**To:** Design
**From:** Engineering manager
**Subject:** Enclosed standby generator set, 500 kVA

Hospitals, data rooms and factories ask us for a diesel generator set that stands outdoors in its own enclosure and takes over when the mains fails. We plan 200 a year. It is a middle-priced product: cost matters, but a set that fails to start costs us the customer.

**Output:** 500 kVA, 400 kW, 400/230 V, 50 Hz.

**Engine:** bought complete under our supply contract. It gives 431 kW at 1,500 rpm after its cooling fan, with an SAE 1 housing and an SAE 14 flywheel.

**Targets**
- At most 4.8 m long, 1.7 m wide and 2.9 m high, running or standing, doors shut.
- Six hours at three-quarter load on its own fuel.
- At most 6 t on the hook with a full tank. Sites have one hook, two slings and no spreader beam. Calculate the lifting gear for twice the weight, with slings upright or at 45°.
- Full load at 40 °C ambient.
- At most 75 dB(A) at 7 m.
- IP23 in driving rain.
- Service from both long sides, through openings at least 700 mm wide and 1,200 mm high.
- A fitter of 1 kN can stand on the roof.
- The operator reads the controls without opening anything, and can stop the set from outside.

**Site connections:** eight single-core load cables of 28 mm diameter, rising from below; a control cable from the transfer switch; a 230 V supply fused at 16 A.

**Our shop:** we are a sheet-metal and electrical-machine works, and we wind our own alternators. We have no press for body panels, and 200 sets will not pay for moulds. Sets are put together by hand.

**Design reasoning**

**What the load asks for**

500 kVA at 400 V is 500,000 / (1.732 × 400) = 722 A. At 1,500 rpm, 50 Hz needs four poles. The bars take 400 kW and I allow 24 kW of alternator losses, so the engine gives 424 of its 431 kW. Rated torque is 2,740 N m.

At three-quarter load I expect about 75 L/h, so six hours need 450 L that the suction pipe can reach.

**One straight line of air**

Cooling air decides the layout. It enters at the alternator's end, passes both machines, and a pusher fan drives it through the charge cooler and radiator into a plenum, where it turns up through the roof. The plenum takes 1,010 mm of the 4,300 mm length. Blowing straight out of the end wall would save that metre, but would aim the fan's noise at people beside the set. The 4.8 m limit leaves room for the turn.

Radiator and charge cooler shed 160 + 85 kW. At 7.5 m³/s that warms the air by 245 / (7.5 × 1.13) = 29 K.

Four splitters, each 160 thick, quieten the intake. With the lined side walls they leave 736 mm of free width over 1,914 mm of height, so the air passes at 5.3 m/s. Most of the walls, and the roof over the machines, carry 60 mm of rock wool behind perforated sheet. The doors carry foam, which does not slump when they are slammed.

**Fuel under the machines**

The tank lies between the skid's rails: 2,380 × 940 × 255 outside, 552 L inside, filled to 515 L. A tank standing across one end would add only about 0.2 m of length, but its 433 kg of fuel would shift the centre of mass by about 0.2 m between full and empty, on a set that hangs from two slings. The suction pipe ends 22 mm above the tank's floor and leaves about 49 L behind, so 466 L are usable. All openings are in the lid, so no fitting can leak from under the fuel. Six baffles tie lid to floor. A drip tray lies 21 mm below.

**An alternator with one bearing**

The alternator bolts to the SAE 1 housing, and three 1.5 mm steel discs join its shaft to the flywheel. A two-bearing machine with a separate coupling would be easier to exchange, but needs a second bearing and shield, a longer frame and careful alignment.

The coupling works by friction. At the hub, twelve M16 bolts at 106 kN hold 12 × 106 × 0.12 × 0.08 = 12.2 kN m. At the flywheel, eight M12 at 57 kN hold 12.0 kN m. Both exceed four times rated torque. The washers are hardened and the joint faces unplated, because a plating would creep.

Engine and alternator stand as one unit on six captive rubber mounts. The cables that cross to the skid therefore hang slack: two of 240 mm² a pole (722 / 480 = 1.5 A/mm²) arch from the terminal box into the breaker cabinet. All eight pass each steel wall through one opening, since a steel ring round a single phase would heat.

In the cabinet, 40 × 10 copper bars carry 2.7 A/mm² beside a lug's hole. The site's eight cores rise through a slot in the far rail into a gland frame with eight inserts for 28 mm.

**Lifting from two points**

Slings from the skid's corners to one hook would bear on the roof's edges. I put a steel portal inside the posts between the doors, with two eyes in a recess of the roof. Its legs bolt to the skid, so the canopy carries none of the lift.

My mass budget is 4,100 kg dry. The pieces and wire as drawn come to about 4,600 kg, an estimate to be confirmed on the scales. With 433 kg of fuel that is 5.0 t, and at twice the weight each leg carries 49 kN.

The eye is a 25 mm plate, 125 wide, leaning 45°. An upright sling is its worst case: 49,000 × 0.707 × 72 / (125 × 25² / 6) = 192 MPa in bending, plus 11 MPa of pull. If the sling bears on the hole's upper edge, 27 mm further out, the sum is still under 280 MPa. S355 takes that. The 15 mm doubler under the rail's top flange comes close to it, at an estimated 260 MPa, and is S355 too.

**A canopy without press tools**

At 200 sets a year, the laser and the brake make nearly all the steelwork. Panels are 1.5 mm trays bolted through inner flanges, so a damaged one can be exchanged. Skid rails are folded from 5 mm plate. Other processes appear only where they pay:

- The adaptor and rear shield are sand-cast iron, turned on their spigots.
- Stator laminations are stamped: 845 a set makes 169,000 a year.
- The cup round the stop button is sintered PA12, which needs no mould.

The roof outlet is a 3 mm grating on eight bars of 50 × 3. One bar alone under the fitter bends with 1,000 × 760 / 4 / 1,250 = 152 MPa. Rain that enters there lands on a floor with four drains. Between the two roofs, the portal's spreader is the gutter.

**Bought parts**

We buy the engine, radiator, charge cooler, fan, mounts, feet, breaker, controller, batteries, hinges, latches, exhaust bellows and lagging. The silencer is our own: a rolled ferritic stainless shell with two baffles. It is fixed at the portal, and its outlet pipe slides in a cradle as it grows.

**Order of assembly**

1. Weld skid and tank; fit feet, tank and mounts.
2. Build the alternator, couple it to the engine and lower both.
3. Put fan guard, fan and charge pipes on the engine, slide the cooling pack onto them, then close the belt guards.
4. Fit batteries and cabinets, lay the cables, then connect the batteries with their isolator off.
5. Fit silencer, portal, air cleaner and bulkhead.
6. Bolt on lined walls and splitters, wire the stop button, then fit the roofs.
7. Hang the doors, fill, and run on a load bank.

**Check against the brief**

- **Output:** not shown: 424 of 431 kW rests on allowed losses. These must be calculated, and the engine's power at 40 °C confirmed; then to be tested on the load bank.
- **Starting:** a battery charger and a coolant heater keep the set ready; cold starts are to be tested.
- **Size:** met, within 4.8 × 1.7 × 2.9 m. 4,300 long, 1,535 over the hinges, 2,470 high at rest and about 2,620 with the rain flap open.
- **Running time:** open. 466 / 75 = 6.2 h rests on expected consumption; the engine's maker must confirm 77 L/h at most, or the tank must grow.
- **Weight:** met, about 5.0 t with fuel against 6 t, although the set is some 12% over my own budget.
- **Lifting:** the eye is within yield by calculation; legs, spreader, feet, bolts and welds must still be calculated, then tested with a proof lift. Both eyes lie in one plane, so the centre of mass must lie close to it. The pieces' masses must give its place, and the first lift must show that.
- **40 °C:** the fan's curve must first show 7.5 m³/s through splitters, pack, grating and the mesh that IP23 needs; then to be tested.
- **Noise:** to be tested.
- **IP23:** missed as drawn: a 12.5 mm sphere passes the grating's 26 mm slots, and the louvres, which stand at 80 mm pitch. Finer mesh must go under the slots, round the stack and behind the louvres; rain is to be tested.
- **Service openings:** met, about 800 × 1,340 clear against 700 × 1,200, with the door open and its stay across the top. At the alternator's end the cabinets stand behind them, so most service is done at the engine's end.
- **Fitter on the roof:** the grating's bars hold in S235, at 152 of 235 MPa. The 1.5 mm sheet between the roof bows is to be tested for dents.
- **Controls:** met, by a window in one door and a recessed stop button on the post beside it.
- **Site connections:** met for the two small cables, which enter by glands in the near rail. The load cables have their slot and gland frame, but must first bend in by about 70 mm over the rail's lower flange; to be tested with real cable.
- **Cost:** not costed.

Weak spots I accept:

- The grating's slots total only 0.66 m², so air leaves at about 11 m/s and costs fan pressure. This one stays open: if the fan falls short, the outlet must grow.
- Changing the fan belt means removing guards and unbolting the fan.
- The silencer must be drained at each service.
- A set has roughly 1,700 pieces, which is a lot of hand assembly.

design.py (build123d, millimetres) builds the pieces and their assembly, and ends with product, the parts list, where each made piece names the folder of its shop programs. Its other words: bodies: what moves as one, the first standing still; joins: how the copies of a body hold; joints: a tree, each at 0 in the pose drawn; stops: copies that meet at the end of a range; loops: pins that close a linkage; couples: gears, screws, belts and cables; cables: drawn only; order: each copy with the way it comes from, and how far; show: about six seconds of the product at work; yearly: how many are made in a year; spec: the ratings, loads, sizes and flows of such a product; drives: what moves each axis; tools: tool points with their payload; harnesses: wires and cables with their ends, holds and runs, cut to length. Part 1 of 10:

FILE: design.py
"""Enclosed diesel generator set, 500 kVA, 400 V, 50 Hz.

x runs from the discharge end to the intake end, -y is the control side ("near"), +y the breaker side ("far").
Parts of this file: sizes, features, pieces by module, the assembly sequence, wiring and hoses, the assembly, the product.
"""

import math
from collections import defaultdict
from contextlib import contextmanager

from build123d import *


# ---------------------------------------------------------------- sizes: standard parts
CLEAR = {4: 4.5, 5: 5.5, 6: 6.6, 8: 9, 10: 11, 12: 13.5, 16: 17.5}
PITCH = {4: 0.7, 5: 0.8, 6: 1, 8: 1.25, 10: 1.5, 12: 1.75, 16: 2}
FLANGE_BOLT = {5: (8, 5.4, 11.8, 1), 6: (10, 6.6, 14.2, 1.1), 8: (13, 8.1, 18, 1.2), 10: (15, 9.2, 22.3, 1.5),
               12: (16, 11.5, 26.6, 1.8), 16: (21, 14.4, 35, 2.4)}  # DIN 6921: flats, height, flange, its edge
FLANGE_NUT = {4: (7, 4.6, 10, 0.8), 5: (8, 5, 11.8, 1), 6: (10, 6, 14.2, 1.1), 8: (13, 8, 17.9, 1.2),
              10: (15, 10, 21.8, 1.5), 12: (18, 12, 26, 1.8), 16: (24, 16, 34.5, 2.4)}  # DIN 6923
CLINCH = {4: (5.4, 7.9, 2), 6: (8.7, 11, 4)}  # self-clinching nuts: hole, body, height
CLINCH_HOLE = CLINCH[6][0]
CONICAL_WASHER = {10: (10.5, 23, 2.5), 12: (13, 29, 3)}  # DIN 6796, pressed flat
HEX_HEAD, HARD_WASHER = {12: (18, 7.5), 16: (24, 10)}, {12: (13, 24, 3), 16: (17, 30, 4)}  # ISO 4017: flats, height; EN 14399-6: bore, outside, thickness
RIVET_D, RIVET_HOLE, COATED_RIVET_HOLE, RIVET_BULB = 4, 4.1, 4.3, 5.6
GLAND = {16: (20, 24, 10, 6.5), 20: (24, 28, 10, 9), 25: (32, 34, 10, 13.5), 32: (40, 40, 12, 17), 40: (50, 46, 15, 28)}  # flats, height, thread length, bore of the tightened seal
GLAND_PLAY = 0.3
# All eight cores of a circuit pass one opening, so that no ring of steel closes round one phase.
TRANSIT, TRANSIT_OPENING, TRANSIT_PITCH, TRANSIT_SCREWS, POWER_CABLE_D = (316, 92, 22), (264, 72, 8), (70, 39), (292, 50), 28
KEY_W, KEY_H, KEY_SUNK, KEYWAY_DEPTH = 28, 16, 10, 6.4  # DIN 6885
LEAD_IN = 1.5  # chamfer on turned ends and bores

# ---------------------------------------------------------------- sizes: canopy
LENGTH, WIDTH, HEIGHT = 4300, 1500, 2470
SIDE = WIDTH / 2
DECK = 400  # top of the skid, foot of the canopy
WALL_H, ROOF_H, ROOF_BEND = 1920, 40, 4
EAVE = DECK + WALL_H
PLENUM_W, NARROW_W, BAY_W, POST_W = 1010, 500, 885, 250
BAY_X = (PLENUM_W + NARROW_W, PLENUM_W + NARROW_W + BAY_W + POST_W)
POST_X = BAY_X[1] - POST_W / 2
INTAKE_X = BAY_X[1] + BAY_W
INTAKE_W = LENGTH - INTAKE_X
SILL_H, BAY_H, POST_H = 110, 1410, 1865
HEADER_H = WALL_H - SILL_H - BAY_H
SKIN, SKIN_BEND = 1.5, 2.5  # sheet and inner bend radius
FLANGE, FOOT_FLANGE, CORNER = 37, 100, 100
REBATE, LIP = 40, 20  # depth and width of the lip that carries a door seal
BOLT_IN, FOOT_BOLT_IN = 20, 80  # bolt lines behind the outer face
SEAM_Z, SILL_BOLT_Z, HEADER_BOLT_Z = (90, 670, 1250, 1830), (SILL_H / 2,), (1600, 1800)
JAMB_Z = SILL_BOLT_Z + HEADER_BOLT_Z
# Wind of 0.8 kPa pulls a post's foot outward with 0.8 kN. Its two bolts lead that, in shear, into cleats on the portal, and each sill is bolted to the rail.
SILL_FOOT, SILL_BOLT_IN, SILL_BOLTS = 50, 35, (70, BAY_W - 70)
CLEAT_H, CLEAT_T, CLEAT_Y = 56, 3, (7, 45)
PLENUM_BOLTS, NARROW_BOLTS = (100, 500, 900), (100, 330)  # along top and foot
BAY_BOLTS, INTAKE_BOLTS = (170, BAY_W - 170), (100, 350)
PLENUM_ROOF_BOLTS, INTAKE_ROOF_BOLTS = (160, 510, 860), (*INTAKE_BOLTS, 620)
WALL_BOLTS = [*(PLENUM_W + x for x in NARROW_BOLTS), *(INTAKE_X + x for x in INTAKE_BOLTS)]
END_W = WIDTH - 2 * CORNER
END_BOLTS = (-590, 0, 590)
GUTTER_RIM, GUTTER_BOLTS, GUTTER_BOLT_Z, APRON_EDGE, SEALANT = 50, (-600, -200, 200, 600), 27, 6, 6  # heights above the floor of the roof recess
GRILLE_X, GRILLE_OPENING, GRILLE_LAP, GRILLE_T = 510, (760, 1370), (60, 25), 3
GRILLE_SLOT, GRILLE_PITCH, GRILLE_ROWS, GRILLE_BARS, GRILLE_BAR = (26, 158), (36, 170), 21, 8, (752, 50)
STACK_HOLE, STACK_MARGIN = (190, 160), 10  # the stack rises between two bars
# A fitter of 1 kN on the middle of a roof bow bends it by 3 mm, with 130 MPa at its drain hole.
BOW_W, BOW_FLANGE, BOW_HALF, BOW_PITCH, BOW_HOLE, END_BOW_X, ROOF_LINING_GAP = 50, 20, SIDE - 10, 370, 20, 3940, 60
HATCH_BORE, HATCH_THREAD, HATCH_PITCH, HATCH_D, HATCH_SEAL_T, HATCH_Z = 150, 170, 3, 200, 2, (-14, 6, 22)  # over the coolant's cap: foot, flange and rim
FLASHING, FLASHING_HALF = [(0, 72), (0, 50), (-56, 32)], 710
FLOOR_X, FLOOR_HALF, FLOOR_RIM = (38, 970), 690, 25
FLOOR_DRAINS, FLOOR_DRAIN_D = [(x, y) for x in (150, 700) for y in (-400, 400)], 12
BULKHEAD_X, BULKHEAD_FOOT, BULKHEAD_BOLT_X, BULKHEAD_BOLT_Y = PLENUM_W + SKIN, 38, -21.5, 575
LOUVRE_Z, LOUVRE_PITCH, LOUVRE_COUNT = 120, 80, 21  # intake
LOUVRE_L, LOUVRE_T, LOUVRE_DEPTH, LOUVRE_LIP, INTAKE_WINDOW = 1200, 1, 56, 16, (20, 575)
SPLITTER_X, SPLITTER_PITCH, SPLITTER_COUNT = 4095, 306, 4
SPLITTER_T, SPLITTER_L, SPLITTER_NOSE, SPLITTER_SKIN, SPLITTER_BEND, SPLITTER_CAP = 160, 180, 45, 0.8, 6, 40
SPLITTER_H = WALL_H - 4 * SKIN
SPLITTER_FEET, SPLITTER_RIVETS, SPLITTER_RIVET_Z = (-50, 50), (-60, 60), 22
SPLITTER_Y = [(k - (SPLITTER_COUNT - 1) / 2) * SPLITTER_PITCH for k in range(SPLITTER_COUNT)]
INTAKE_PLATE_L, INTAKE_PLATE_BOLTS = 330, (-65, 105)

# Linings: width, height, rows of pins
WOOL, LINER, PIN_D, PIN_INSET, LINING_CORNER = 60, 0.5, 3, 100, 20
PIN_FOOT, DOOR_PIN_INSET, PIN_SPAN = (50, 0.5), 130, 500
WOOL_DENSITY = 60e-6  # g/mm3
LINING = {"Plenum": (880, 1820, 3), "Narrow": (400, 1820, 4), "Intake": (640, 1820, 3), "End": (1200, 1820, 3),
          "Header": (785, 300, 1), "Roof": (1100, 1280, 3), "Door": (760, 1240, 3), "Window door": (760, 1240, 3)}
SLABS = {kind: f"{kind} {'foam' if kind.lower().endswith('door') else 'wool'}" for kind in LINING}  # foam does not slump in a door
PERFORATION, PERFORATION_PITCH = (10, 120), (32, 140)

# Doors: x from the hinge seam, y inward from the outer face, z from the middle
DOOR_GAP, DOOR_DEPTH, DOOR_RETURN, DOOR_RAIL_H, DOOR_SWING = 3, 28, 22, 70, 100
DOOR_Z = DECK + SILL_H + BAY_H / 2
DOOR_LINING_X = 440
HINGE_Z, HINGE_H, HINGE_FIXED, HINGE_LEAF = 585, 80, 32, 73
HINGE_OUT, HINGE_R, HINGE_KNUCKLE, HINGE_PIN, HINGE_END_R = 9, 8.5, 44, 8, 160
HINGE_STUD_X, HINGE_STUD_Z = (-20, 40), (-25, 25)
LATCH_X, LATCH_W, LATCH_H, LATCH_NOSE_H, LATCH_PROUD = 790, 135, 132, 92, 6
LATCH_CUTOUT, LATCH_CUTOUT_X, LATCH_DEPTH = (90, 76), 10, 26
LATCH_STUDS = [(-48, -42), (-48, 42), (10, -47), (10, 47)]
LATCH_PIVOT, LATCH_SWING, LATCH_CATCH = (35, 6), 30, REBATE + SKIN + 2.5
TRIGGER_X, TRIGGER_HALF, TRIGGER_FACE, TRIGGER_LAP, TRIGGER_TRAVEL = (-46, -33, -25), 9, -1.1, 3, 4  # tail, end of its guides, nose; it holds the seal's push with 80 N
WINDOW_X, WINDOW_Z, WINDOW_W, WINDOW_H, WINDOW_R = 3112, 1544, 365, 310, 95
WINDOW_FRAME, WINDOW_GRIP, PANE_INSET, PANE_T, LOCKING_SEAM = 22, 8, 14, 4, (4, 1.5)
WINDOW_AT = (INTAKE_X - WINDOW_X, DOOR_Z - WINDOW_Z)  # the right-hand door is a left-hand one turned over
STAY_Z, STAY_T, STAY_W, STAY_PIN, STAY_PLAY = 1880, 3, 25, 10, 0.3
# 200 N on the open door's edge pull the stay with 830 N.
STAY_PIVOT, STAY_GUIDE, STAY_ROOM = (200, 75), (600, 85), 4
DOOR_BRACKET_W, HEADER_BRACKET_W, STAY_BRACKET_RIM, STAY_TAB = 160, 360, 18, (120, 40)  # the tab's width at its root and its tip
STAY_OVERRUN, STAY_TIP, STAY_BRACKET_TIP, DOOR_BRACKET_LEG, HEADER_BRACKET_Y = 25, 10, 15, 30, (8, 60)
STOP_Z, STOP_D, STOP_CUP, STOP_DEPTH, STOP_FLOOR, STOP_SCREWS = 1540, 112, 80, 34, 3, 98

# ---------------------------------------------------------------- sizes: skid, tank, portal
SKID_X, SKID_L, SKID_H, SKID_T, SKID_BEND = 810, 3170, 280, 5, 6
SKID_Z = DECK - SKID_H
RAIL_EDGE, RAIL_LIP, RAIL_WEB, RAIL_TOE, TOE_LIP = 745, 45, 490, 625, 25
SOLE = TOE_LIP - SKID_T  # the lower flange's underside, above the edge of its lip
RAIL_BOLT_Y = 530
RIB_X, RIB_T, RIB_SNIPE = (1430, POST_X, 3140), 8, 10
FOOT_X, FOOT_Y, FOOT_D, FOOT_TOP_D = (1160, 3400), 555, 170, 110
# With a full tank a foot carries up to 16 kN. Its pad reaches under the next rib, and keeps the rail at 140 MPa.
FOOT_PAD, FOOT_THREAD_L = (580, 100, 15), 40
FOOT_H = SKID_Z + SOLE - FOOT_PAD[2]
TIE_HOLE, TOW_HOLES = (700, 330), [(y, z) for y in (520, 565) for z in (170, 210)]
TIE_HOLE_D, LOAD_SLOT, LOAD_SLOT_Y, TRIM_T, TRIM_LIP = 22, (256, 83, 12), 595, 2, 3
TRAY_Z, TRAY_T, TRAY_RIM, TRAY_BEND = 122, 2, 55, 4  # 21 under the tank
TRAY_DRAINS = [(x, 0) for x in (45, SKID_L - 45)]  # in its floor, so that it runs dry
BREATHER_AT, DRAIN_HOSE_AT, HOSE_HOLE = (2250, -540), (1860, -620), 40
BEARER_X, BEARER_L, BEARER_W, BEARER_H, BEARER_T = (RIB_X[0], RIB_X[2] - 110, RIB_X[2] + 110), 1100, 124, 80, 5
BEARER_FOOT, BEARER_BOLT = 107, 87  # from its middle
# The mounts are drawn under load. Rated torque moves them 1 mm; their cups stop them after 3 mm up or down and 2 mm sideways,
# which is 9 mm across and 4 mm along the shaft at the fan, against 15 at its tips, 20 round its hub and 13 before its guard.
MOUNT_Y, MOUNT_D, MOUNT_H, MOUNT_STUD, MOUNT_PLATE = 305, 100, 60, 45, 4
MOUNT_CUP_D, MOUNT_CORE_D, MOUNT_TRAVEL, MOUNT_SWAY = 120, 80, 3, 2
MOUNT_RUBBER_H = MOUNT_H - 3 * MOUNT_PLATE - 2 * MOUNT_TRAVEL
TANK_X, TANK_L, TANK_W, TANK_H, TANK_T = 1540, 2380, 940, 255, 3  # 515 L and 7% of air
# Six baffles tie lid and floor together. The leak test at 0.3 bar bends them with 195 MPa, a full tank braked at 0.8 g with 90 MPa.
TANK_BAFFLES, BAFFLE_T = [TANK_L * k / 7 for k in range(1, 7)], 2
PLUG_WELD, PLUG_WELD_X, PLUG_WELD_PITCH, PLUG_WELDS = (8, 50), 12, 100, 8  # slots in the lid, over each baffle's flange
BAFFLE_FLANGE, BAFFLE_GAP, BAFFLE_HOLE, BAFFLE_HOLE_PITCH, BAFFLE_HOLES = 25, 25, 70, 140, 6
TANK_LUG_X, TANK_LUG, TANK_LUG_TIP, TANK_LUG_BEND = (80, 2220), (80, 130, 8), 22, 12  # width, drop down the tub's side, thickness
FITTING_Y, FILLER_X, SENDER_X, SUCTION_X, RETURN_X, VENT_X = -410, 640, 500, 380, 240, 1180
FILLER_D, FILLER_BORE, FILLER_H = 80, 68, 90
FILLER_THREAD, FILLER_PITCH, FILLER_THREAD_L, FILLER_RELIEF = 76, 2, 19, (73, 5)
CAP_SEAL_T, CAP_SEAL_SQUEEZE = 3, 0.5
FUEL_PIPE_D, FUEL_PIPE_Z, FUEL_PIPE_UP = 12, 25, 60
FUEL_PIPE_WALL, FUEL_PIPE_L = 1.5, TANK_H - FUEL_PIPE_Z + FUEL_PIPE_UP
VENT_D, VENT_WALL, VENT_H, VENT_REACH, VENT_DROP, VENT_BEND = 16, 2, 140, 130, 82, 48
VENT_PIPE = [Vector(x, 0, z) for x, z in ((0, -TANK_T), (0, VENT_H), (VENT_REACH, VENT_H), (VENT_REACH, VENT_H - VENT_DROP))]
BOSS_D, BOSS_H, BOSS_THREAD, BOSS_PITCH = 36, 14, 22, 1.5
SOCKET_H, SOCKET_FOOT, SOCKET_RIM, SOCKET_PLAY = 25, 6, 4, 0.1
SLUDGE_X, SLUDGE_PIPE_Z, PIPE_CAP_L = 760, TANK_T + 4, 12  # water and sludge are pumped out through this pipe; the tank has no opening under its fuel
UPRIGHT_W, UPRIGHT_IN, UPRIGHT_DEPTH, UPRIGHT_T, UPRIGHT_BEND, SPREADER_T = 180, 5, 48, 4, 8, 4
PORTAL_GUSSET, STOP_WINDOW = (105, 150, 10), 70  # reach, height and blunt tips; the way to the stop button's contacts
DOUBLER_Y, DOUBLER_T = (520, 720), 15  # under the rail's top flange
SPREADER_HALF = SIDE - FLANGE - 1
PORTAL_FOOT, PORTAL_BOLT_X, PORTAL_SPARE_X, PORTAL_BOLT_IN = (220, 125, 12), 85, 42, 100
EYE_W, EYE_HOLE, EYE_LEAN, EYE_REACH = 125, 55, 45, 72  # the reach is from the floor of the recess to the hole, along the eye
EYE_T, EYE_IN, EYE_ROOT, WELD_GAP = 25, 70, 84, 0.15  # it passes the floor this far behind the outer face, and runs on under it
CHEEK_T, CHEEK_REACH, CHEEK_H, CHEEK_TIP = 10, 240, 260, 20
UPRIGHT_TOP, COVER_TOP = POST_H - 2 * SPREADER_T, POST_H - 62

# ---------------------------------------------------------------- sizes: engine and alternator
# x from the SAE face, z from the shaft
FACE_X, SHAFT_HEIGHT, FOOT_T = 2760, 355, 15
SHAFT_Z = DECK + BEARER_H + MOUNT_H + SHAFT_HEIGHT
MOUNT_X = [x - FACE_X for x in BEARER_X]
SAE_BORE, SAE_SPIGOT, SAE_CIRCLE, SAE_BOLTS, SAE_OD = 511.2, 511.1, 530.2, 12, 553  # SAE 1 housing
DISC_RECESS, DISC_D, DISC_CIRCLE, DISC_BOLTS, DISC_X = 466.7, 466.6, 438.15, 8, -25.4  # SAE 14 flywheel
DISC_T, DISC_COUNT, DISC_BORE, SHIM_T = 1.5, 3, 80, 6
HUB_X = (DISC_X + DISC_COUNT * DISC_T + SHIM_T, 120)  # its end keeps the aluminium fan against the shaft's collar when that is hot
# The coupling's bolts are of class 10.9, drawn to 106 kN (M16) and 57 kN (M12). At a friction of 0.12 on unplated steel,
# hub and flywheel each hold 12 kN m, over four times the rated torque.
HUB_D, HUB_FLANGE, HUB_BOSS_D, HUB_CIRCLE, HUB_BOLTS, HUB_HOLE = 200, 30, 134, 160, 12, 16.5
CYLINDER_X = [-295 - 168 * k for k in range(6)]
FAN_Z, FAN_X, FAN_D, FAN_BLADES, FAN_CIRCLE = 280, -1460, 890, 9, 144
BELT_X, BELT_W, BELT_T, CRANK_PULLEY, FAN_PULLEY = -1360, 30, 5, 180, 200
BELT_GUARD_X, BELT_GUARD_HALF, BELT_GUARD_Z, BELT_GUARD_CORNER, BELT_GUARD_FLOOR = (-1388, -1240), 175, (-170, 396), 30, 105
BELT_GUARD_SLOT, BELT_GUARD_SLOTS = (70, 4), ((0, 16), (1, 30), (BELT_X + 30, 100))  # size; pitch, count and middle
BELT_GUARD_SPLIT, BELT_GUARD_CREST = 0.5, FAN_Z + 180  # half the gap between its halves; its front ends 120 from the fan's hub all round
# A belt is changed through the doors: the belt guard's halves and the hub covers come off, the fan is unbolted from behind and rests in its ring,
# and the belt, freed by its tensioner, passes between fan and hub.
FAN_HUB_D, FAN_FLANGE_D, FAN_FLANGE_T, FAN_BOSS_T = 110, 170, 12, 14
TENSIONER_ARM, TENSIONER_CASE, TENSIONER_PIN, IDLER_D, IDLER_PIN, IDLER_RACE = 85, 64, 20, 60, 17, (30, 8)
BELT_GUARD_BOLTS = [(-1260, z) for z in (-60, 300)]
TURBO_Y, TURBO_Z, TURBINE_X, TURBINE_TOP = 340, 405, -640, 552
BLOCK_X, SUMP_X, BLOCK_HALF, HEAD_HALF, HEAD_Z, SUMP_Z, VALVE_COVER_TOP = (-1230, -200), (-1150, -230), 215, 165, (420, 560), (-400, -125), 705
FRONT_COVER_X, COOLANT_PUMP_X, TURBO_BEARING_X, COMPRESSOR_X = -1290, -1050, -452, -384
OIL_FILTER_AT = [(x, 300, -15) for x in (-915, -795, -675)]
SEPARATOR_AT, FUEL_FILTER_AT, FEED_PUMP_AT = (-840, -290, 250), (-720, -290, 250), (-255, -250, 110)
STARTER_AT, SUMP_PUMP_AT, CHARGER_AT, ENGINE_UNIT_AT = (-150, 308, 20), (-60, 400, -205), (-1195, -298, 120), (-440, -162, 310)
SOLENOID_END, SOLENOID_STUD_L, STUD_FUSES = (-200, 0, 84), 22, (45, 75)  # the fuses of the charging lead and of the cabinet's feed
STARTER_TERMINALS = {"50": ((-200, 22, 68), 5), "0V": ((-310, 30, 20), 5), "31": ((-310, -20, -10), 10)}  # foot and thread: the solenoid's pilot relay, the cabinet's 0 V, battery minus
CHARGER_L, CHARGER_SOCKET, POST_COLLAR = 170, (53, 52), 3
UNIT_HEADER, UNIT_HEADERS, UNIT_HEADER_Y = (90, 40), [(80, -30), (80, 30)], (-70, -40)  # the control unit's sockets: the engine's loom below, the cabinet's cables above
INJECTOR_SOCKET = (-240, -178, 500)
CHARGER_BELT_X, CHARGER_BELT_W, CHARGER_PULLEY, CHARGER_SHAFT = -1305, 18, 64, 20
# Each belt has a spring tensioner on the back of its slack span. The fan's holds 350 N there, and 780 N of pull need 110 N.
BELTS = {"Fan": (BELT_X, BELT_W, (0, FAN_Z), FAN_PULLEY), "Charging": (CHARGER_BELT_X, CHARGER_BELT_W, CHARGER_AT[1:], CHARGER_PULLEY)}  # plane, width, driven pulley's place and size
TENSIONERS = {"Fan": ((135, 215), 230, 40, (-1338, -1324)), "Charging": ((-100, 181), 234, -45, (-1332, -1318))}  # pivot, the arm's angle, its swing off the belt, its faces
BELT_GUARD_BAY = [(-BELT_GUARD_HALF - SKIN, 265), (-385, 190), (-385, 50), (-BELT_GUARD_HALF - SKIN, -25)]  # round the charging alternator's belt
SUMP_PIPE = [(-60, 385, -193), (-60, 355, -193), (-75, 345, -280), (-280, 257, -295), (-460, 245, -310), (-600, 232, -345), (-600, 160, -345)]
DIPSTICK_TUBE = [(-630, -200, -70), (-630, -250, -20), (-630, -250, 130)]
PORT_L, FILL_D, FILL_BORE = 30, 25, 21
ENGINE_PORTS = {"fuel in": ((-900, -300, 272), (-1, 0, 0), 12), "fuel return": ((-1190, -HEAD_HALF, 445), (0, -1, 0), 12),
                "heater in": ((-965, -BLOCK_HALF, 20), (0, -1, 0), 16), "heater out": ((-1130, -BLOCK_HALF, -70), (0, -1, 0), 16),
                "fill": ((-1105, 310, -10), (0, 0, 1), FILL_D),
                "vent": ((-1105, -215, 715), (0, 0, 1), 12), "breather": ((-250, -140, 635), (0, -1, 0), 19)}  # hose nipples: root, way, diameter
SENSORS = {"Oil pressure sensor": ((-463, -BLOCK_HALF, -30), 12), "Coolant sensor": ((-1105, -275, 600), 25), "Speed pickup": ((-99, -295, 0), 42)}  # seat, stem
SENSOR_D, SENSOR_L = 16, 50
# The air cleaner's lid stands 425 from the control cabinet; its element is 380 long.
CLEANER_AT, CLEANER_D, CLEANER_PAD, CLEANER_BOLTS = (140, 280, 675), 330, 300, [(-80, -80), (-80, 80)]
INTAKE_D, CHARGE_D, COOLANT_D, HOSE_WALL, HOSE_LAP, HOSE_GRIP = 110, 88.9, 57, 5, 45, 1
CHARGE_WALL, CHARGE_BEND, CHARGE_GAP, HUMP_GAP, HUMP = 3, 180, 10, 50, (8, 32)  # the hump's height and width
# At 2.5 bar a joint is pushed apart with 1.55 kN, so each clamp sits behind a bead. A stay at each end of a pipe takes its couple of up to 360 N m
# as 0.85 kN in the stay's own plane, 35 MPa; the stays give along the pipe as it warms.
BEAD_H, BEAD_W, BEAD_IN, T_CLAMP_W = 1.5, 8, 7, 19  # hose bead after DIN 71550
PIPE_STAY_T, PIPE_STAY_W = 8, 70
PIPE_STAYS = {"Hot pipe stay": (-1275, [(232, -258), (272, -288)]), "Cold pipe stay": (-1250, [(-135, 468), (-110, 512)]),
              "Hot rear stay": (-604, [(253, 170), (297, 210)]), "Cold rear stay": (-835, [(-293, 465), (-293, 515)])}  # the engine's face, and the bolts in it
STAY_LUGS = {"Hot rear stay": [(150, 100), (215, 100), (326, 206, 12), (298, 236, 12), (150, 200)], "Cold rear stay": [(-240, 447), (-310, 447, 12), (-310, 533, 12), (-240, 533)]}

ADAPTOR_L, ADAPTOR_FLANGE, ADAPTOR_R, CAST_WALL = 210, 14, 330, 11
ADAPTOR_THROAT, ADAPTOR_NECK, ADAPTOR_MOUTH, ADAPTOR_WALL_X = 478, 500, 618, 55  # the neck leaves 15 round each SAE bolt for the ring of a torque wrench
OUTLET_X, OUTLET_ANGLES, OUTLET_SPAN, SCREEN_SPAN, SCREEN_BOLT = (74, 172), (-40, 0, 40), 32, 136, 62
SCREEN_LAP, SCREEN_SLOT, SCREEN_SLOTS = 10, 1.4, range(-54, 55, 2)  # the slots in degrees
RING_OD, RING_ID, RING_T, RING_CIRCLE, RING_BOLTS, SHIELD_FLANGE = 736, 640, 20, 704, 6, 15
SPIGOT_D, SPIGOT_L = RING_ID - 0.1, 6
SHELL_ID, SHELL_T, SHELL_L = 660, 6, 820
SHELL_X = ADAPTOR_L + RING_T
SHELL_R = SHELL_ID / 2 + SHELL_T
FRAME_END = SHELL_X + SHELL_L + RING_T
LEAD_HOLE_X, LEAD_HOLE_W, LEAD_HOLE_R, SADDLE_X = (822, 882), 150, 10, (795, 883)
LEAD_HOLE_SPAN = math.degrees(LEAD_HOLE_W / SHELL_R)
DIODE_HATCH_X, DIODE_HATCH_ANGLE, DIODE_HATCH_SPAN, DIODE_COVER_SPAN = (925, 1030), 180, 50, 66  # on the near side, behind the end turns, abreast of the diodes
DIODE_COVER_BOLTS = (DIODE_HATCH_ANGLE - 29, DIODE_HATCH_ANGLE + 29)
FOOT_PLATE_X, FOOT_PLATE_Y, GUSSET_X, GUSSET_T, GUSSET_IN, GUSSET_TOP = (220, 640), (200, 360), (330, 610), 12, 10, -90
LUG_X, LUG_T, FRAME_LUG_W, FRAME_LUG_H, FRAME_LUG_EYE = (300, 1034), 12, 140, 90, (52, 36)  # the eye: height and diameter
CORE_X, CORE_L, STATOR_OD, STATOR_BORE, AIR_GAP = 380, 440, 610, 410, 2.5
SLOTS, SLOT_W, SLOT_DEPTH, SLOT_WEDGE, END_TURNS = 48, 13, 42, 4, 110
SLOT_MOUTH, SLOT_LIP, SLOT_PLAY, SKEW = 3.5, 1, 0.1, 360 / SLOTS  # half-closed slots, skewed by one pitch against the 23rd and 25th harmonics
CORE_BARS, CORE_BAR_W, CORE_BAR_X, PRESS = 6, 30, (SHELL_X, CORE_X + CORE_L + 20), 0.09
CORE_BAR_TOP = math.sqrt((SHELL_ID / 2) ** 2 - (CORE_BAR_W / 2) ** 2)
CORE_SEAT = [(STATOR_OD - PRESS, CORE_X + CORE_L), (STATOR_OD + 1, CORE_X - 5)]  # diameter, end: the seat and its lead-in
POLE_W, SHOE_W, SHOE_Z, COIL_BUILD, COIL_Z, COIL_BEND = 140, 242, 150, 45, 82, 3
POLE_FACE_R = 190  # the gap opens from 2.5 at the middle of a pole to 5.2 at its tips
COIL_SIDE, COIL_GAP, WEDGE_L = POLE_W / 2 + COIL_BUILD, 3, 200
WRAP_T, WRAP_LAP, POLE_COLLAR_T = 1, 5, 2  # aramid between the coils and their poles; the wrap reaches past the coil's foot
# At 1,800 rpm a coil's end pulls outward with 12.7 kN. Three bars through the pole's shoe take that with 130 MPa.
SUPPORT_D, SUPPORT_HOLE, SUPPORT_CLEAR, SUPPORT_Y = 20, 20.1, 21, (-52, 0, 52)  # they bear in the core, and pass clear through the copper plates
DAMPER_D, DAMPER_HOLE, DAMPER_R, DAMPER_ANGLES, DAMPER_PLATE_T = 10, 10.2, 190, (-20, 0, 20), 3
SEAT_HUB, SEAT_FAN, SEAT_CORE, SEAT_EXCITER, COLLAR_D, SHAFT_CHAMFER = 100, 110, 110, 100, 125, 1
ROTOR_FAN_X, ROTOR_FAN_D, ROTOR_FAN_T, ROTOR_FAN_HUB, ROTOR_FAN_BLADES = (HUB_X[1], 190), 600, 8, 158, 11
ROTOR_BLADE_R, ROTOR_BLADE_L, ROTOR_BLADE_H, ROTOR_BLADE_DRAFT = 234, 120, 93, 1.2
AIR_BAFFLE_T, AIR_BAFFLE_EYE, AIR_BAFFLE_PLAY, AIR_BAFFLE_CIRCLE, AIR_BAFFLE_THREAD_L = 4, STATOR_BORE + 10, 0.6, 625, 15  # screwed to the core bars' ends
KEYS = {"Hub key": (0, 100, SEAT_HUB), "Fan key": (123, 63, SEAT_FAN), "Core key": (440, 320, SEAT_CORE), "Exciter key": (956, 110, SEAT_EXCITER)}  # from, length, seat
EXCITER_X, EXCITER_L, EXCITER_OD, EXCITER_BORE, EXCITER_GAP = 1010, 60, 360, 222, 1
EXCITER_POLES, EXCITER_POLE_W, EXCITER_SHOE_W, EXCITER_COIL_R, EXCITER_CIRCLE = 8, 42, 66, (120, 148), 336
EXCITER_COIL_BUILD = 22
ARMATURE_SLOTS, ARMATURE_SLOT, ARMATURE_WEDGE, ARMATURE_END_TURNS = 24, (8, 24), 3, (22, 162, 216)  # overhang, inside, outside
ARMATURE_MOUTH, BAND_X, BAND_T = 3, (5, 20), 1.5  # at 1,800 rpm the end turns stretch a glass band with 25 MPa
RECTIFIER_X, RECTIFIER_D, RECTIFIER_T, RECTIFIER_HUB, DIODE_R, DIODE_SCREWS, DIODE_PITCH = (952, 984), 210, 10, 128, 78, (-24, 24), 12
PHASE_POST, POLE_POST, PHASE_HOLE_R, PHASE_HOLE_D = (-26, 13), (-38, 12), 94, 9  # on a module: the tops (x, z) of its three phase posts and (x, y) of its two pole posts; the phase leads' holes in the disc
# The shield's bore is plain: with cap and circlip off and the rotor on shims, the bearing is pulled out backward and the shield stays on.
BEARING_X, BEARING = 1115, (75, 160, 37)  # 6315, sealed and greased for life
BEARING_SPLIT, BEARING_TRACK = 102.2, 101
CIRCLIP_GROOVE, CIRCLIP_T, SHAFT_END = (72, 2.65), 2.5, 1159  # DIN 471
SHIELD_WALL_X, SHIELD_END, SHIELD_BOSS, CAP_CIRCLE, CAP_T, CAP_RECESS = 1112, 1160, 214, 188, 10, (140, 2)
SHIELD_MOUTH, EXCITER_SEAT, EXCITER_RING = RING_ID - 2 * CAST_WALL, EXCITER_OD + 0.1, (318, 374)
O_RING_X, O_RING_GROOVE, SHIELD_THREAD_L = BEARING_X + BEARING[2] / 2, (165, 3.4), 18
INLET_R, INLET_SPAN, INLET_SCREWS, WAVE_WASHER_T = (200, 292), 70, 492, 3
INLET_LAP, INLET_SLOT, INLET_SLOT_IN, INLET_SLOTS = 12, (42, 8), 22, range(12, 80, 3)  # the slots in degrees
SHIELD_RIB_Y, SHIELD_RIB_H, SHIELD_RIB_T = 20, 22, 7  # two ribs under each spoke, from the exciter's ring to the rim
SHIELD_BAY_R, SHIELD_BAY_CORNER, SHIELD_BAY_BLEND, SHIELD_BAY_DRAFT = (193, 303), 6, 3, 2  # the bays between the ribs
CAP_SPIGOT = (BEARING[1] - 0.1, SHIELD_END - BEARING_X - BEARING[2] - WAVE_WASHER_T)
BOX_X, BOX_W, BOX_Z, BOX_H, BOX_T, BOX_LIP = (400, 900), 460, 350, 380, 2, 25  # terminal box
BOX_RAIL, BOX_RAIL_X, BOX_RAIL_Y = 30, (BOX_X[0] + 20, BOX_X[1]), 117.5
BOX_BOLT_X, LID_BOLT_X, LIP_BOLT_IN, LID_LAP, LID_RIM = (500, 800), (460, 840), 15, 4, 15
BRIDGE_W, BRIDGE_RIM, LID_EDGE, BRIDGE_BOLT_Y = 180, 20, 60, 72  # the fixed middle of the box's top, between its two lids
# The board stands on edge: its y points up from the studs, its z to the near side.
BOARD_X, BOARD_Y, STUD_Z, BOARD_T, BOARD_BRACKET_T, STUD_HOLE = (410, 750), (-23, 57), 590, 12, 3, 12.5
BOARD_BOLT_X, BOARD_BOLT_Y, BOARD_BRACKET = (428, 732), (-5, 39), (46, 30)
STUD_X = [475 + TRANSIT_PITCH[0] * k for k in range(4)]  # N, W, V, U
STUD_TAIL, STUD_COLLAR, STUD_L, STUD_TAP = 28, 24, 64, 12  # from the top of the board; both ends are tapped M5 for a sensing lead
LUG_PALM, LUG_W, LUG_BARREL, LUG_L = 5, 36, 29, 80  # lug M12 for 240 mm2
LEAD_LUG_W, LEAD_LUG_BARREL, LEAD_LUG_L = 30, 24, 70  # lug M12 for 150 mm2
LEAD_LUG_Z = BOARD_T + STUD_COLLAR + LUG_PALM  # on each stud the lugs of two winding leads lie back to back, and on them those of two main cables
LUG_Z = LEAD_LUG_Z + 2 * LUG_PALM
# The main cables rise from the box and arch over into the breaker cabinet, on radii of ten diameters and more.
BOX_TRANSIT_AT, CABLE_RISE = (sum(STUD_X) / len(STUD_X), -10), 40
BOARD_BACK = BOX_TRANSIT_AT[1] + LUG_Z
SENSE_GLAND, SENSE_FUSES, SENSE_FUSES_AT, SENSE_FUSE_SCREWS = (780, 470), (70, 80, 58), (780, 600), [(-20, 0), (20, 0)]
REGULATOR, REGULATOR_HOLES, REGULATOR_AT, STANDOFF_H = (140, 100, 1.6), (126, 86), (147, 560), 16
REGULATOR_TERMINALS = {"Z": (-60, -27), "N": (-60, -9), "F+": (-60, 9), "F-": (-60, 27), "U": (-46, -42)}  # tabs J1 to J5: supply, star point, field, sensing

# ---------------------------------------------------------------- sizes: cooling and exhaust
# The pack: x from the radiator's front, z from the fan's axis
PACK_X, PACK_Z, PACK_HALF = 1030, SHAFT_Z + FAN_Z, 550
RADIATOR_T, RADIATOR_HALF_H, CORE_HALF_H, CORE_HALF_W, AIR_WAYS = 100, 615, 520, 486, 49
COOLER_TANK_X, COOLER_BOX = 215, (365, 385)  # the charge cooler's tanks lie beside both cores; only a box behind each stub covers a corner, 3% in all
AIR_WINDOW, EXHAUST_HOLE, CHARGE_STUB_HOLE = (2 * CORE_HALF_W + 28, 2 * CORE_HALF_H), 260, 97  # in bulkhead and shroud
COOLER_X, SHROUD_X, SHROUD_T, FAN_RING_L, FAN_TIP_GAP = (105, 165), 225, 2, 60, 15
RADIATOR_POST_W, RADIATOR_POST_T, RADIATOR_POST_FLANGE = 170, 4, 46
RADIATOR_FOOT, RADIATOR_FOOT_Y, RADIATOR_FOOT_LAND = (186, 120, 10), 580, 58  # the foot reaches in over the rail's web
# Boost pushes the pack forward with 1.9 kN m. A brace takes that with 6 kN, 20 MPa, to two bolts astride the skid's rib; the pack leans about 1 mm.
BRACE, BRACE_L, BRACE_LEAN, BRACE_FOOT, BRACE_BOLTS = (30, 3), 1290, 11, (130, 60, 8), (-45, 45)  # square tube: side and wall
BRACE_Y = PACK_HALF + RADIATOR_POST_FLANGE + BRACE[0] / 2
PACK_BOLT_X, PACK_BOLT_Z, SHROUD_BOLT_Y, SHROUD_BOLT_Z = (40, 130), (-450, 450), PACK_HALF + 28, (-330, 330)
HOT_STUB, COLD_STUB, CHARGE_STUB_X = (420, -440), (-420, 440), 290
PACK_SLING_Z = RADIATOR_HALF_H - 25
TOP_STUB, BOTTOM_STUB, COOLANT_STUB_X = (-230, 570), (310, -570), 240
GUARD_R, GUARD_DEPTH, GUARD_CIRCLE, GUARD_FEET = 480, 100, 1010, (30, 60, 120, 150, 210, 240, 300, 330)
GUARD_WIRE, GUARD_SLOT, GUARD_SPOKES = 3, 6, 24  # ISO 13857 asks for 10 behind a slot of 6; the blades are 18 behind it
GUARD_EYE, HUB_COVER_HOLE = (344, 384), FAN_HUB_D + 40  # the flat ring round the hand hole
GUARD_BOLTS = [(GUARD_CIRCLE / 2 * math.cos(math.radians(a)), GUARD_CIRCLE / 2 * math.sin(math.radians(a))) for a in GUARD_FEET]
EXPANSION_BOLTS = [(50, -350), (50, 150)]
# Radiator and engine each vent from their highest point to the expansion tank's air space. Its fill line runs to the pump's inlet and passes 20 L/min.
NIPPLE_D, NIPPLE_BORE, NIPPLE_L, RADIATOR_VENT = 12, 8, 30, (50, 215)
EXPANSION_L, EXPANSION_Y, VENT_STUB, FILL_STUB = 170, (-320, 120), (-120, 120), (80, 16)
COOLANT_CAP_AT, COOLANT_CAP_Z = (EXPANSION_L / 2, -240), 450  # the neck ends a hand's depth under the roof's hatch
HATCH_AT = (PACK_X + COOLANT_CAP_AT[0], COOLANT_CAP_AT[1])
COCK_AT, COCK_THREAD, COCK_PLUG, COCK_L = (-420, -590), 16, 18, 62
HEATER_AT, HEATER_BOLTS, HEATER_SOCKET = (1740, -570), (-50, 50), (44, 0, 50)
PIPE_D, PIPE_WALL, PIPE_PLAY, ELBOW_R = 139.7, 3, 0.3, 190
PIPE_FLANGE_D, PIPE_FLANGE_T, PIPE_CIRCLE, PIPE_BOLTS, GASKET_T = 240, 12, 200, 4, 3
BELLOWS_L = 250
SILENCER_X, SILENCER_Z, SILENCER_L, SILENCER_D, SILENCER_T, SILENCER_END = 1330, 1990, 1150, 380, 1.5, 3
SILENCER_BAFFLES, LAGGING, LAGGING_BANDS = (330, 660), 25, (150, SILENCER_L - 150)
GAS_HOLES, GAS_HOLE_D = [(95, -70), (95, 70)], 110  # in each baffle
SILENCER_DRAIN_X, SILENCER_DRAIN, WEEP_D = 450, (30, 40, 18), 30  # the socket's diameter, length and thread; the notch in each baffle's foot
INLET_X, INLET_Z = FACE_X + TURBINE_X, SHAFT_Z + TURBINE_TOP + 2 * GASKET_T + BELLOWS_L
# The hanger at the silencer's back is the one fixed point. At 450 K the run grows 9 mm through its cradle and 12 mm at the stack, which has 25 of play in the roof.
INLET_L, OUTLET_L, TAIL_L, OUTLET_FLANGE_X = 150, 556, 260, 900  # the outlet's joint lies in the plenum
WALL_SLEEVE_L, BOLT_SLEEVE = 80, (24, 13, 20)
BEAM_Z, BEAM_H, BEAM_DEPTH, BEAM_HALF = 1780, 80, 50, 680
CRADLE_W, CRADLE_T, CRADLE_Z, CRADLE_BOLTS = 190, 4, (BEAM_Z - SILENCER_Z - 25, -20), [(y, BEAM_Z - SILENCER_Z) for y in (-70, 70)]
STACK_X = OUTLET_FLANGE_X - GASKET_T - TAIL_L - ELBOW_R
STACK_TOP = SILENCER_Z + ELBOW_R + TAIL_L
HANGER_W, HANGER_T, HANGER_LUG_T, HANGER_EDGE, HANGER_BOLTS = 140, 4, 6, 20, [(-40, 0), (40, 0)]
HANGER_Z = (60, 240)  # its foot and its bolts, above the silencer's axis
FLAP_PIVOT, FLAP_ARM, FLAP_WEIGHT, FLAP_SWING = (-95, 14), 70, 32, 75
HEAT_GUARD_X, HEAT_GUARD_Y, HEAT_GUARD_Z, HEAT_GUARD_WING = (-150, 180), 150, (-260, 220), 60  # from the bellows' lower flange
HEAT_SLOT, HEAT_SLOT_PITCH, HEAT_SLOTS, HEAT_SLOT_Z = (8, 90), 20, 14, (-195, -85, 130)
HEAT_BRACKET_W, HEAT_BRACKET_T, HEAT_BRACKET_Y, HEAT_BRACKET_H = 190, 4, 50, 60
PIPE_LAGGING_L = 215


def from_pack(stub, start, *rest):
    """The centre line of a pipe that leaves a stub of the pack, in the engine's coordinates: where it starts, where it first bends, then (x, z)."""
    y, z = stub[0], FAN_Z + stub[1]
    return [Vector(PACK_X - FACE_X + start, y, z), Vector(rest[0], y, z), *(Vector(x, y, height) for x, height in rest[1:])]


HOT_PIPE = from_pack(HOT_STUB, CHARGE_STUB_X + HUMP_GAP, -1180, (-720, 30), (-540, 30))
COLD_PIPE = from_pack(COLD_STUB, CHARGE_STUB_X + HUMP_GAP, -1170, (-930, 490), (-690, 490))
CHARGE_PIPES = {"Hot": HOT_PIPE, "Cold": COLD_PIPE}
TOP_HOSE = from_pack(TOP_STUB, COOLANT_STUB_X - HOSE_LAP, -1410, (-1260, 670), (-1165, 670))
BOTTOM_HOSE = from_pack(BOTTOM_STUB, COOLANT_STUB_X - HOSE_LAP, -1420, (-1270, -35), (-1130, -35))
INTAKE_HOSE = [Vector(-335, TURBO_Y, TURBO_Z), Vector(-130, TURBO_Y, TURBO_Z), *(Vector(CLEANER_AT) + p for p in ((-240, 322, 0), (0, 322, 0), (0, 200, 0)))]

# ---------------------------------------------------------------- sizes: electrics
BATTERY, BATTERY_X, BATTERY_Y, BATTERY_GAP, BATTERY_LEDGE = (513, 223, 206), 2275, 497, 40, (12, 20)
BATTERY_CASE_W, BATTERY_PLAY = BATTERY[1] - 8, 0.2

BATTERY_POST_IN, BATTERY_POST_Y, POST_PLUS, POST_MINUS, POST_HEIGHT = 50, 72, 19.5, 17.9, 17
BATTERY_TRAY_L, BATTERY_TRAY_T, BATTERY_TRAY_RIM, BATTERY_CLAMP_T = 1150, 2, 30, 3
BATTERY_BOLT_X, BATTERY_BOLT_Y, BATTERY_CLAMP_LAP, BATTERY_CLAMP_TAIL = (-556, 0, 556), (30, 80), 11, 16
ISOLATOR_X, ISOLATOR_AT, ISOLATOR_D, ISOLATOR_WALL, ISOLATOR_STUDS = -611, (-57, 95), 52, 140, (28, 38)  # in the tray's end; the studs' pitch and seat
CLAMP_SOCKET, CLAMP_ANGLES = (0, -40, 9.5), {(1, "Plus"): 40, (1, "Minus"): 30, (2, "Plus"): -30, (2, "Minus"): -150}  # each post clamp is turned toward its cable
# Cabinets: x from the middle, y inward from the front, z from the bottom
CABINET_Y, CABINET_T, CABINET_LIP = 645, 2, 25
LEG_Y, LEG_W, LEG_T, LEG_FLANGE, LEG_FOOT, LEG_FOOT_BOLT = 86, 116, 3, 35, 42, 24
LEG_BOLT_Y, LEG_LAP = (LEG_Y - 30, LEG_Y + 30), 250
LEG_BOLT_Z, LEG_BOLT_EDGE, NUT_PLATE = 65, 30, (90, 25, 8)  # the breaker cabinet is bolted to its legs, above its lower edge
POWER_X, POWER_Z, POWER_BOX = 3200, 520, (600, 230, 860)
DECK_STRIP, DECK_STRIP_AT, DECK_STRIP_BOLTS = (610, 24, 3), (POWER_X, 653), (-245, 0, 245)
POWER_PLATE_Y, POWER_PLATE_T = 110, 3
PLATE_INSET, PLATE_FOOT, PLATE_END, PLATE_BOLT_Z = 75, 40, 60, 120
COVER_BOLT_Z = (60, 430, 800)
COVER_VENT, COVER_VENT_PITCH, COVER_VENTS, COVER_VENT_X, COVER_VENT_IN = (90, 4), 12, 5, 190, 70
BREAKER, BREAKER_AT, POLE_PITCH, BREAKER_PAD, BREAKER_SCREWS = (210, 275, 103), (-115, 500), 70, 118, (70, 170)
BREAKER_NOSE, TOGGLE_PIVOT, TOGGLE_SWING = (150, 100, 12), 80, 30
BAR_X = [BREAKER_AT[0] + k * POLE_PITCH for k in (-1, 0, 1, 2)]  # L1, L2, L3, N
BAR_W, BAR_T, BAR_Z, BAR_LAP, BAR_END_HOLES = 40, 10, (150, 735), 18, (20, 60)  # bar end 40
INSULATOR_H, INSULATOR_Z, CT_Z, NEUTRAL_LINK_Z = 50, (265, 675), 305, 420
CT_CLAMPS, CT_TIE, TRIP_CLAMPS = [(-22, -31), (-12, -31)], (20, -31), [(98, 446), (98, 454)]  # S1 and S2 and a tie bridge under each transformer; the shunt trip's, in the breaker's side
SIGNAL_GLAND, SIGNAL_Z, SIGNAL_TIES, CT_LEAD_TIE, PLATE_SLOT = (262, 34), 450, (190, 130), (70, 340), (8, 4)  # the control cable enters by the back wall, and is tied through slots in the plate
EARTH_BAR_X, EARTH_BAR_STUDS = 160, (110, 160, 210, 260)  # two for the site's protective conductors, one for the skid's bond, one for the neutral link
TRANSIT_AT = (sum(BAR_X) / len(BAR_X), POWER_PLATE_Y - INSULATOR_H - BAR_T / 2)  # in line with the lugs on both faces of the bars
GLAND_PLATE, GLAND_PLATE_AT, GLAND_PLATE_BOLTS = (520, 104, 3), (-15, TRANSIT_AT[1]), (484, 60)
EARTH_GLANDS = {40: 115, 32: 180}  # thread and place: the site's protective conductor, the skid's bond
LOAD_SLOT_AT, EARTH_HOLE_AT = (POWER_X - TRANSIT_AT[0], LOAD_SLOT_Y), (POWER_X - EARTH_GLANDS[40], CABINET_Y - TRANSIT_AT[1])
GLAND_OPENING = (450, 78, 8)
CONTROL_Z, CONTROL_BOX, CONTROL_PLATE_Y = 1160, (520, 200, 600), 170
CONTROL_DOOR_DEPTH, CONTROL_DOOR_GAP, CONTROL_HINGE_Z, CONTROL_HINGE_OUT, CONTROL_SWING = 20, 2, (100, 500), 8, 90
CONTROLLER, CONTROLLER_CUTOUT, CONTROLLER_STUDS = (245, 180, 10), (220, 160), (234, 120)
CONTROL_HINGE_SCREWS = [(15, -15), (-11, 15)]  # in the fixed and the moving half
LOCK_AT, LOCK_D = (-208, 300), 19
DIN_X, DIN_Z, DIN_L, DIN_BOLTS = 20, (200, 405), 340, (-150, 150)
DEVICE_Y, DIN_FOOT, CLAMP_DEPTH, CLAMP_H, CLAMP_SHARE, CLAMP_TOP = CONTROL_PLATE_Y - 2, 5.5, 6, 8, 0.55, 25  # a device's wire clamps lie at this share of its shoulder, or at this height
DUCT_Z, DUCT, DUCT_WALL, DUCT_SLOT, DUCT_PITCH = (285, 520), (40, 60), 1.5, 10, 16  # a duct above each rail; an upright one joins their left ends
UPRIGHT_DUCT_AT, UPRIGHT_DUCT_L, UPRIGHT_DUCT_RIVETS = (DIN_X - (DIN_L + DUCT[0]) / 2, sum(DUCT_Z) / 2), DUCT_Z[1] - DUCT_Z[0] + DUCT[0], (-90, 90)
CONTROLLER_HEADER, CONTROLLER_HEADER_PITCH, CONTROLLER_DEPTH = (190, 12, 16), 130, 40
CONTROL_GLAND_PITCH, CONTROL_GLAND_Y = 44, 110
SITE_ENTRIES = {"transfer": (3287, -590), "mains": (3337, -590)}  # glands in the near rail for the site's control cable and its 230 V
TROUGH_W, TROUGH_H, TROUGH_Y, FAR_TROUGH_AT = 60, 35, -320, (2490, 345)  # cable troughs on the tank
TIE_SLOT, TIE_PITCH, TIE_SLOT_Z, TROUGH_BUNDLE_Z = (20, 6), 100, 18, 25
LONG_TROUGH, CROSS_TROUGH, RISER, RISER_RIVETS = (1700, 2800), (-270, 290), (80, 560), (120, 520)  # along x, y and z
DEVICES = {"Battery charger": (40, 125, 113, 110, 100, 3), "Mains isolator": (35.6, 85, 68, 45, 44, 2), "Miniature breaker": (17.8, 85, 68, 45, 44, 1),
           "Control breaker": (17.8, 85, 68, 45, 44, 1), "Relay": (27, 80, 70, 40, 30, 3), "Rail terminal": (111.6, 48, 42, 33, 31.5, 18),
           "Shorting terminal": (37.2, 48, 42, 33, 31.5, 6), "End stop": (9.5, 46, 30, 36, 24, 1)}  # width, height, depth, nose, shoulder, poles
# The upper rail from the left: charger G1, isolator Q1; on 230 V F1 (charger, 6 A) and F2 (heater, 16 A); on 24 V F3 (battery, 16 A), F4 (controller, 6 A),
# F5 (stop button, 6 A) and F6 (engine unit, shunt trip, 16 A); the relays K1 (engine unit), K2 (breaker trip), K3 (fuel), K4 (crank) and K5 (stop).
# The stop button's first contact feeds fuel and crank and holds K5 in; as K5 drops, its break contact fires the shunt trip, whatever the controller does.
# The second contact tells the controller, which latches the stop: freeing the button starts nothing until the alarm is reset.
RAIL_DEVICES = {"G1": "Battery charger", "Q1": "Mains isolator", "F1": "Control breaker", "F2": "Miniature breaker", "F3": "Miniature breaker",
                "F4": "Control breaker", "F5": "Control breaker", "F6": "Miniature breaker", **{f"K{k}": "Relay" for k in range(1, 6)}}
DIN_ROWS = (["End stop", "Rail terminal", "Shorting terminal", "Rail terminal", "End stop"], ["End stop", *RAIL_DEVICES.values(), "End stop"])
SHEATH, SLEEVE = "black rubber", "white rubber"

# ---------------------------------------------------------------- sizes: wiring
TIE_LUG, TIE_LUG_LEG, TIE_LUG_BAR, TIE_LUG_H = (24, 10), 5, 2, {"Tie lug": 8, "Tall tie lug": 30}  # a bridge under the bundle, which a cable tie passes
EARTH_STUD = {6: (15, 2, 14), 8: (20, 3, 18), 12: (30, 5, 26)}  # contact flange, its height, and the thread above it
RAIL_STUDS = {"alternator": (12, (3600, -560)), "control leg": (8, (3500, -640)), "earth bar": (12, (2930, 600)), "breaker cabinet": (8, (3600, 520))}  # what each bonds: thread and place
FOOT_STUD, LEG_STUD_Z, POWER_STUD, CONTROL_STUD, CONTROL_DOOR_STUD = (545, -325), 110, (165, 40), (150, 240), (10, 100)
RAIL_TIE, RISER_FOOT, HEATER_TIE = (2740, -640), (2860, -445), (1875, -450)  # tie lugs on the near rail and on the tank
JAMB_STUD, DOOR_STUD = (22, 740), (45, 560)  # behind the outer face and above the floor; from the hinge seam and above the floor
FIELD_LEAD_ANGLE, TAB_LEAD_X, SENSE_LANES, STOP_CABLE_X = 80, 838, (90, -68), 60  # the ways of the exciter's leads in the shell, of the box's small wires, and of the stop button's cable
ENGINE_TIES = {  # the engine's own tie bridges: foot, the way that they stand, the bundle's way, height
    "injectors": ((-240, -150, 400), (0, -1, 0), (0, 0, 1), 22), "cabinet cables": ((-175, -195, 340), (0, -1, 0), (1, 0, 0), 40),
    "gear case": ((-175, -235, 200), (0, -1, 0), (1, 0, 0), 8), "flywheel housing": ((-99, -246, 142), (0, -0.866, 0.5), (0, 0.5, 0.866), 20),
    "oil pressure": ((-425, -215, 40), (0, -1, 0), (0, 0, 1), 8), "control unit": ((-608, -150, 280), (0, -1, 0), (1, 0, 0), 64),
    "block 1": ((-715, -150, 400), (0, -1, 0), (1, 0, 0), 20), "block 2": ((-883, -150, 400), (0, -1, 0), (1, 0, 0), 20),
    "manifold": ((-1020, -255, 490), (0, -1, 0), (0, 0, 1), 8), "charger plug": ((-967, -160, 280), (0, -1, 0), (0, 0, 1), 12),
    "charger": ((-1017, -228, -112), (0, -1, 0), (0, 0, 1), 65),
    **{f"{name} low": ((x, 228, -112), (0, 1, 0), (0, 0, 1), 8) for name, x in (("feed", -538), ("charge", -517), ("plus", -495), ("minus", -472))},
    **{f"{name} high": ((x, 215, 30), (0, 1, 0), (0, 0, 1), 21) for name, x in (("feed", -538), ("charge", -517), ("plus", -495))}}
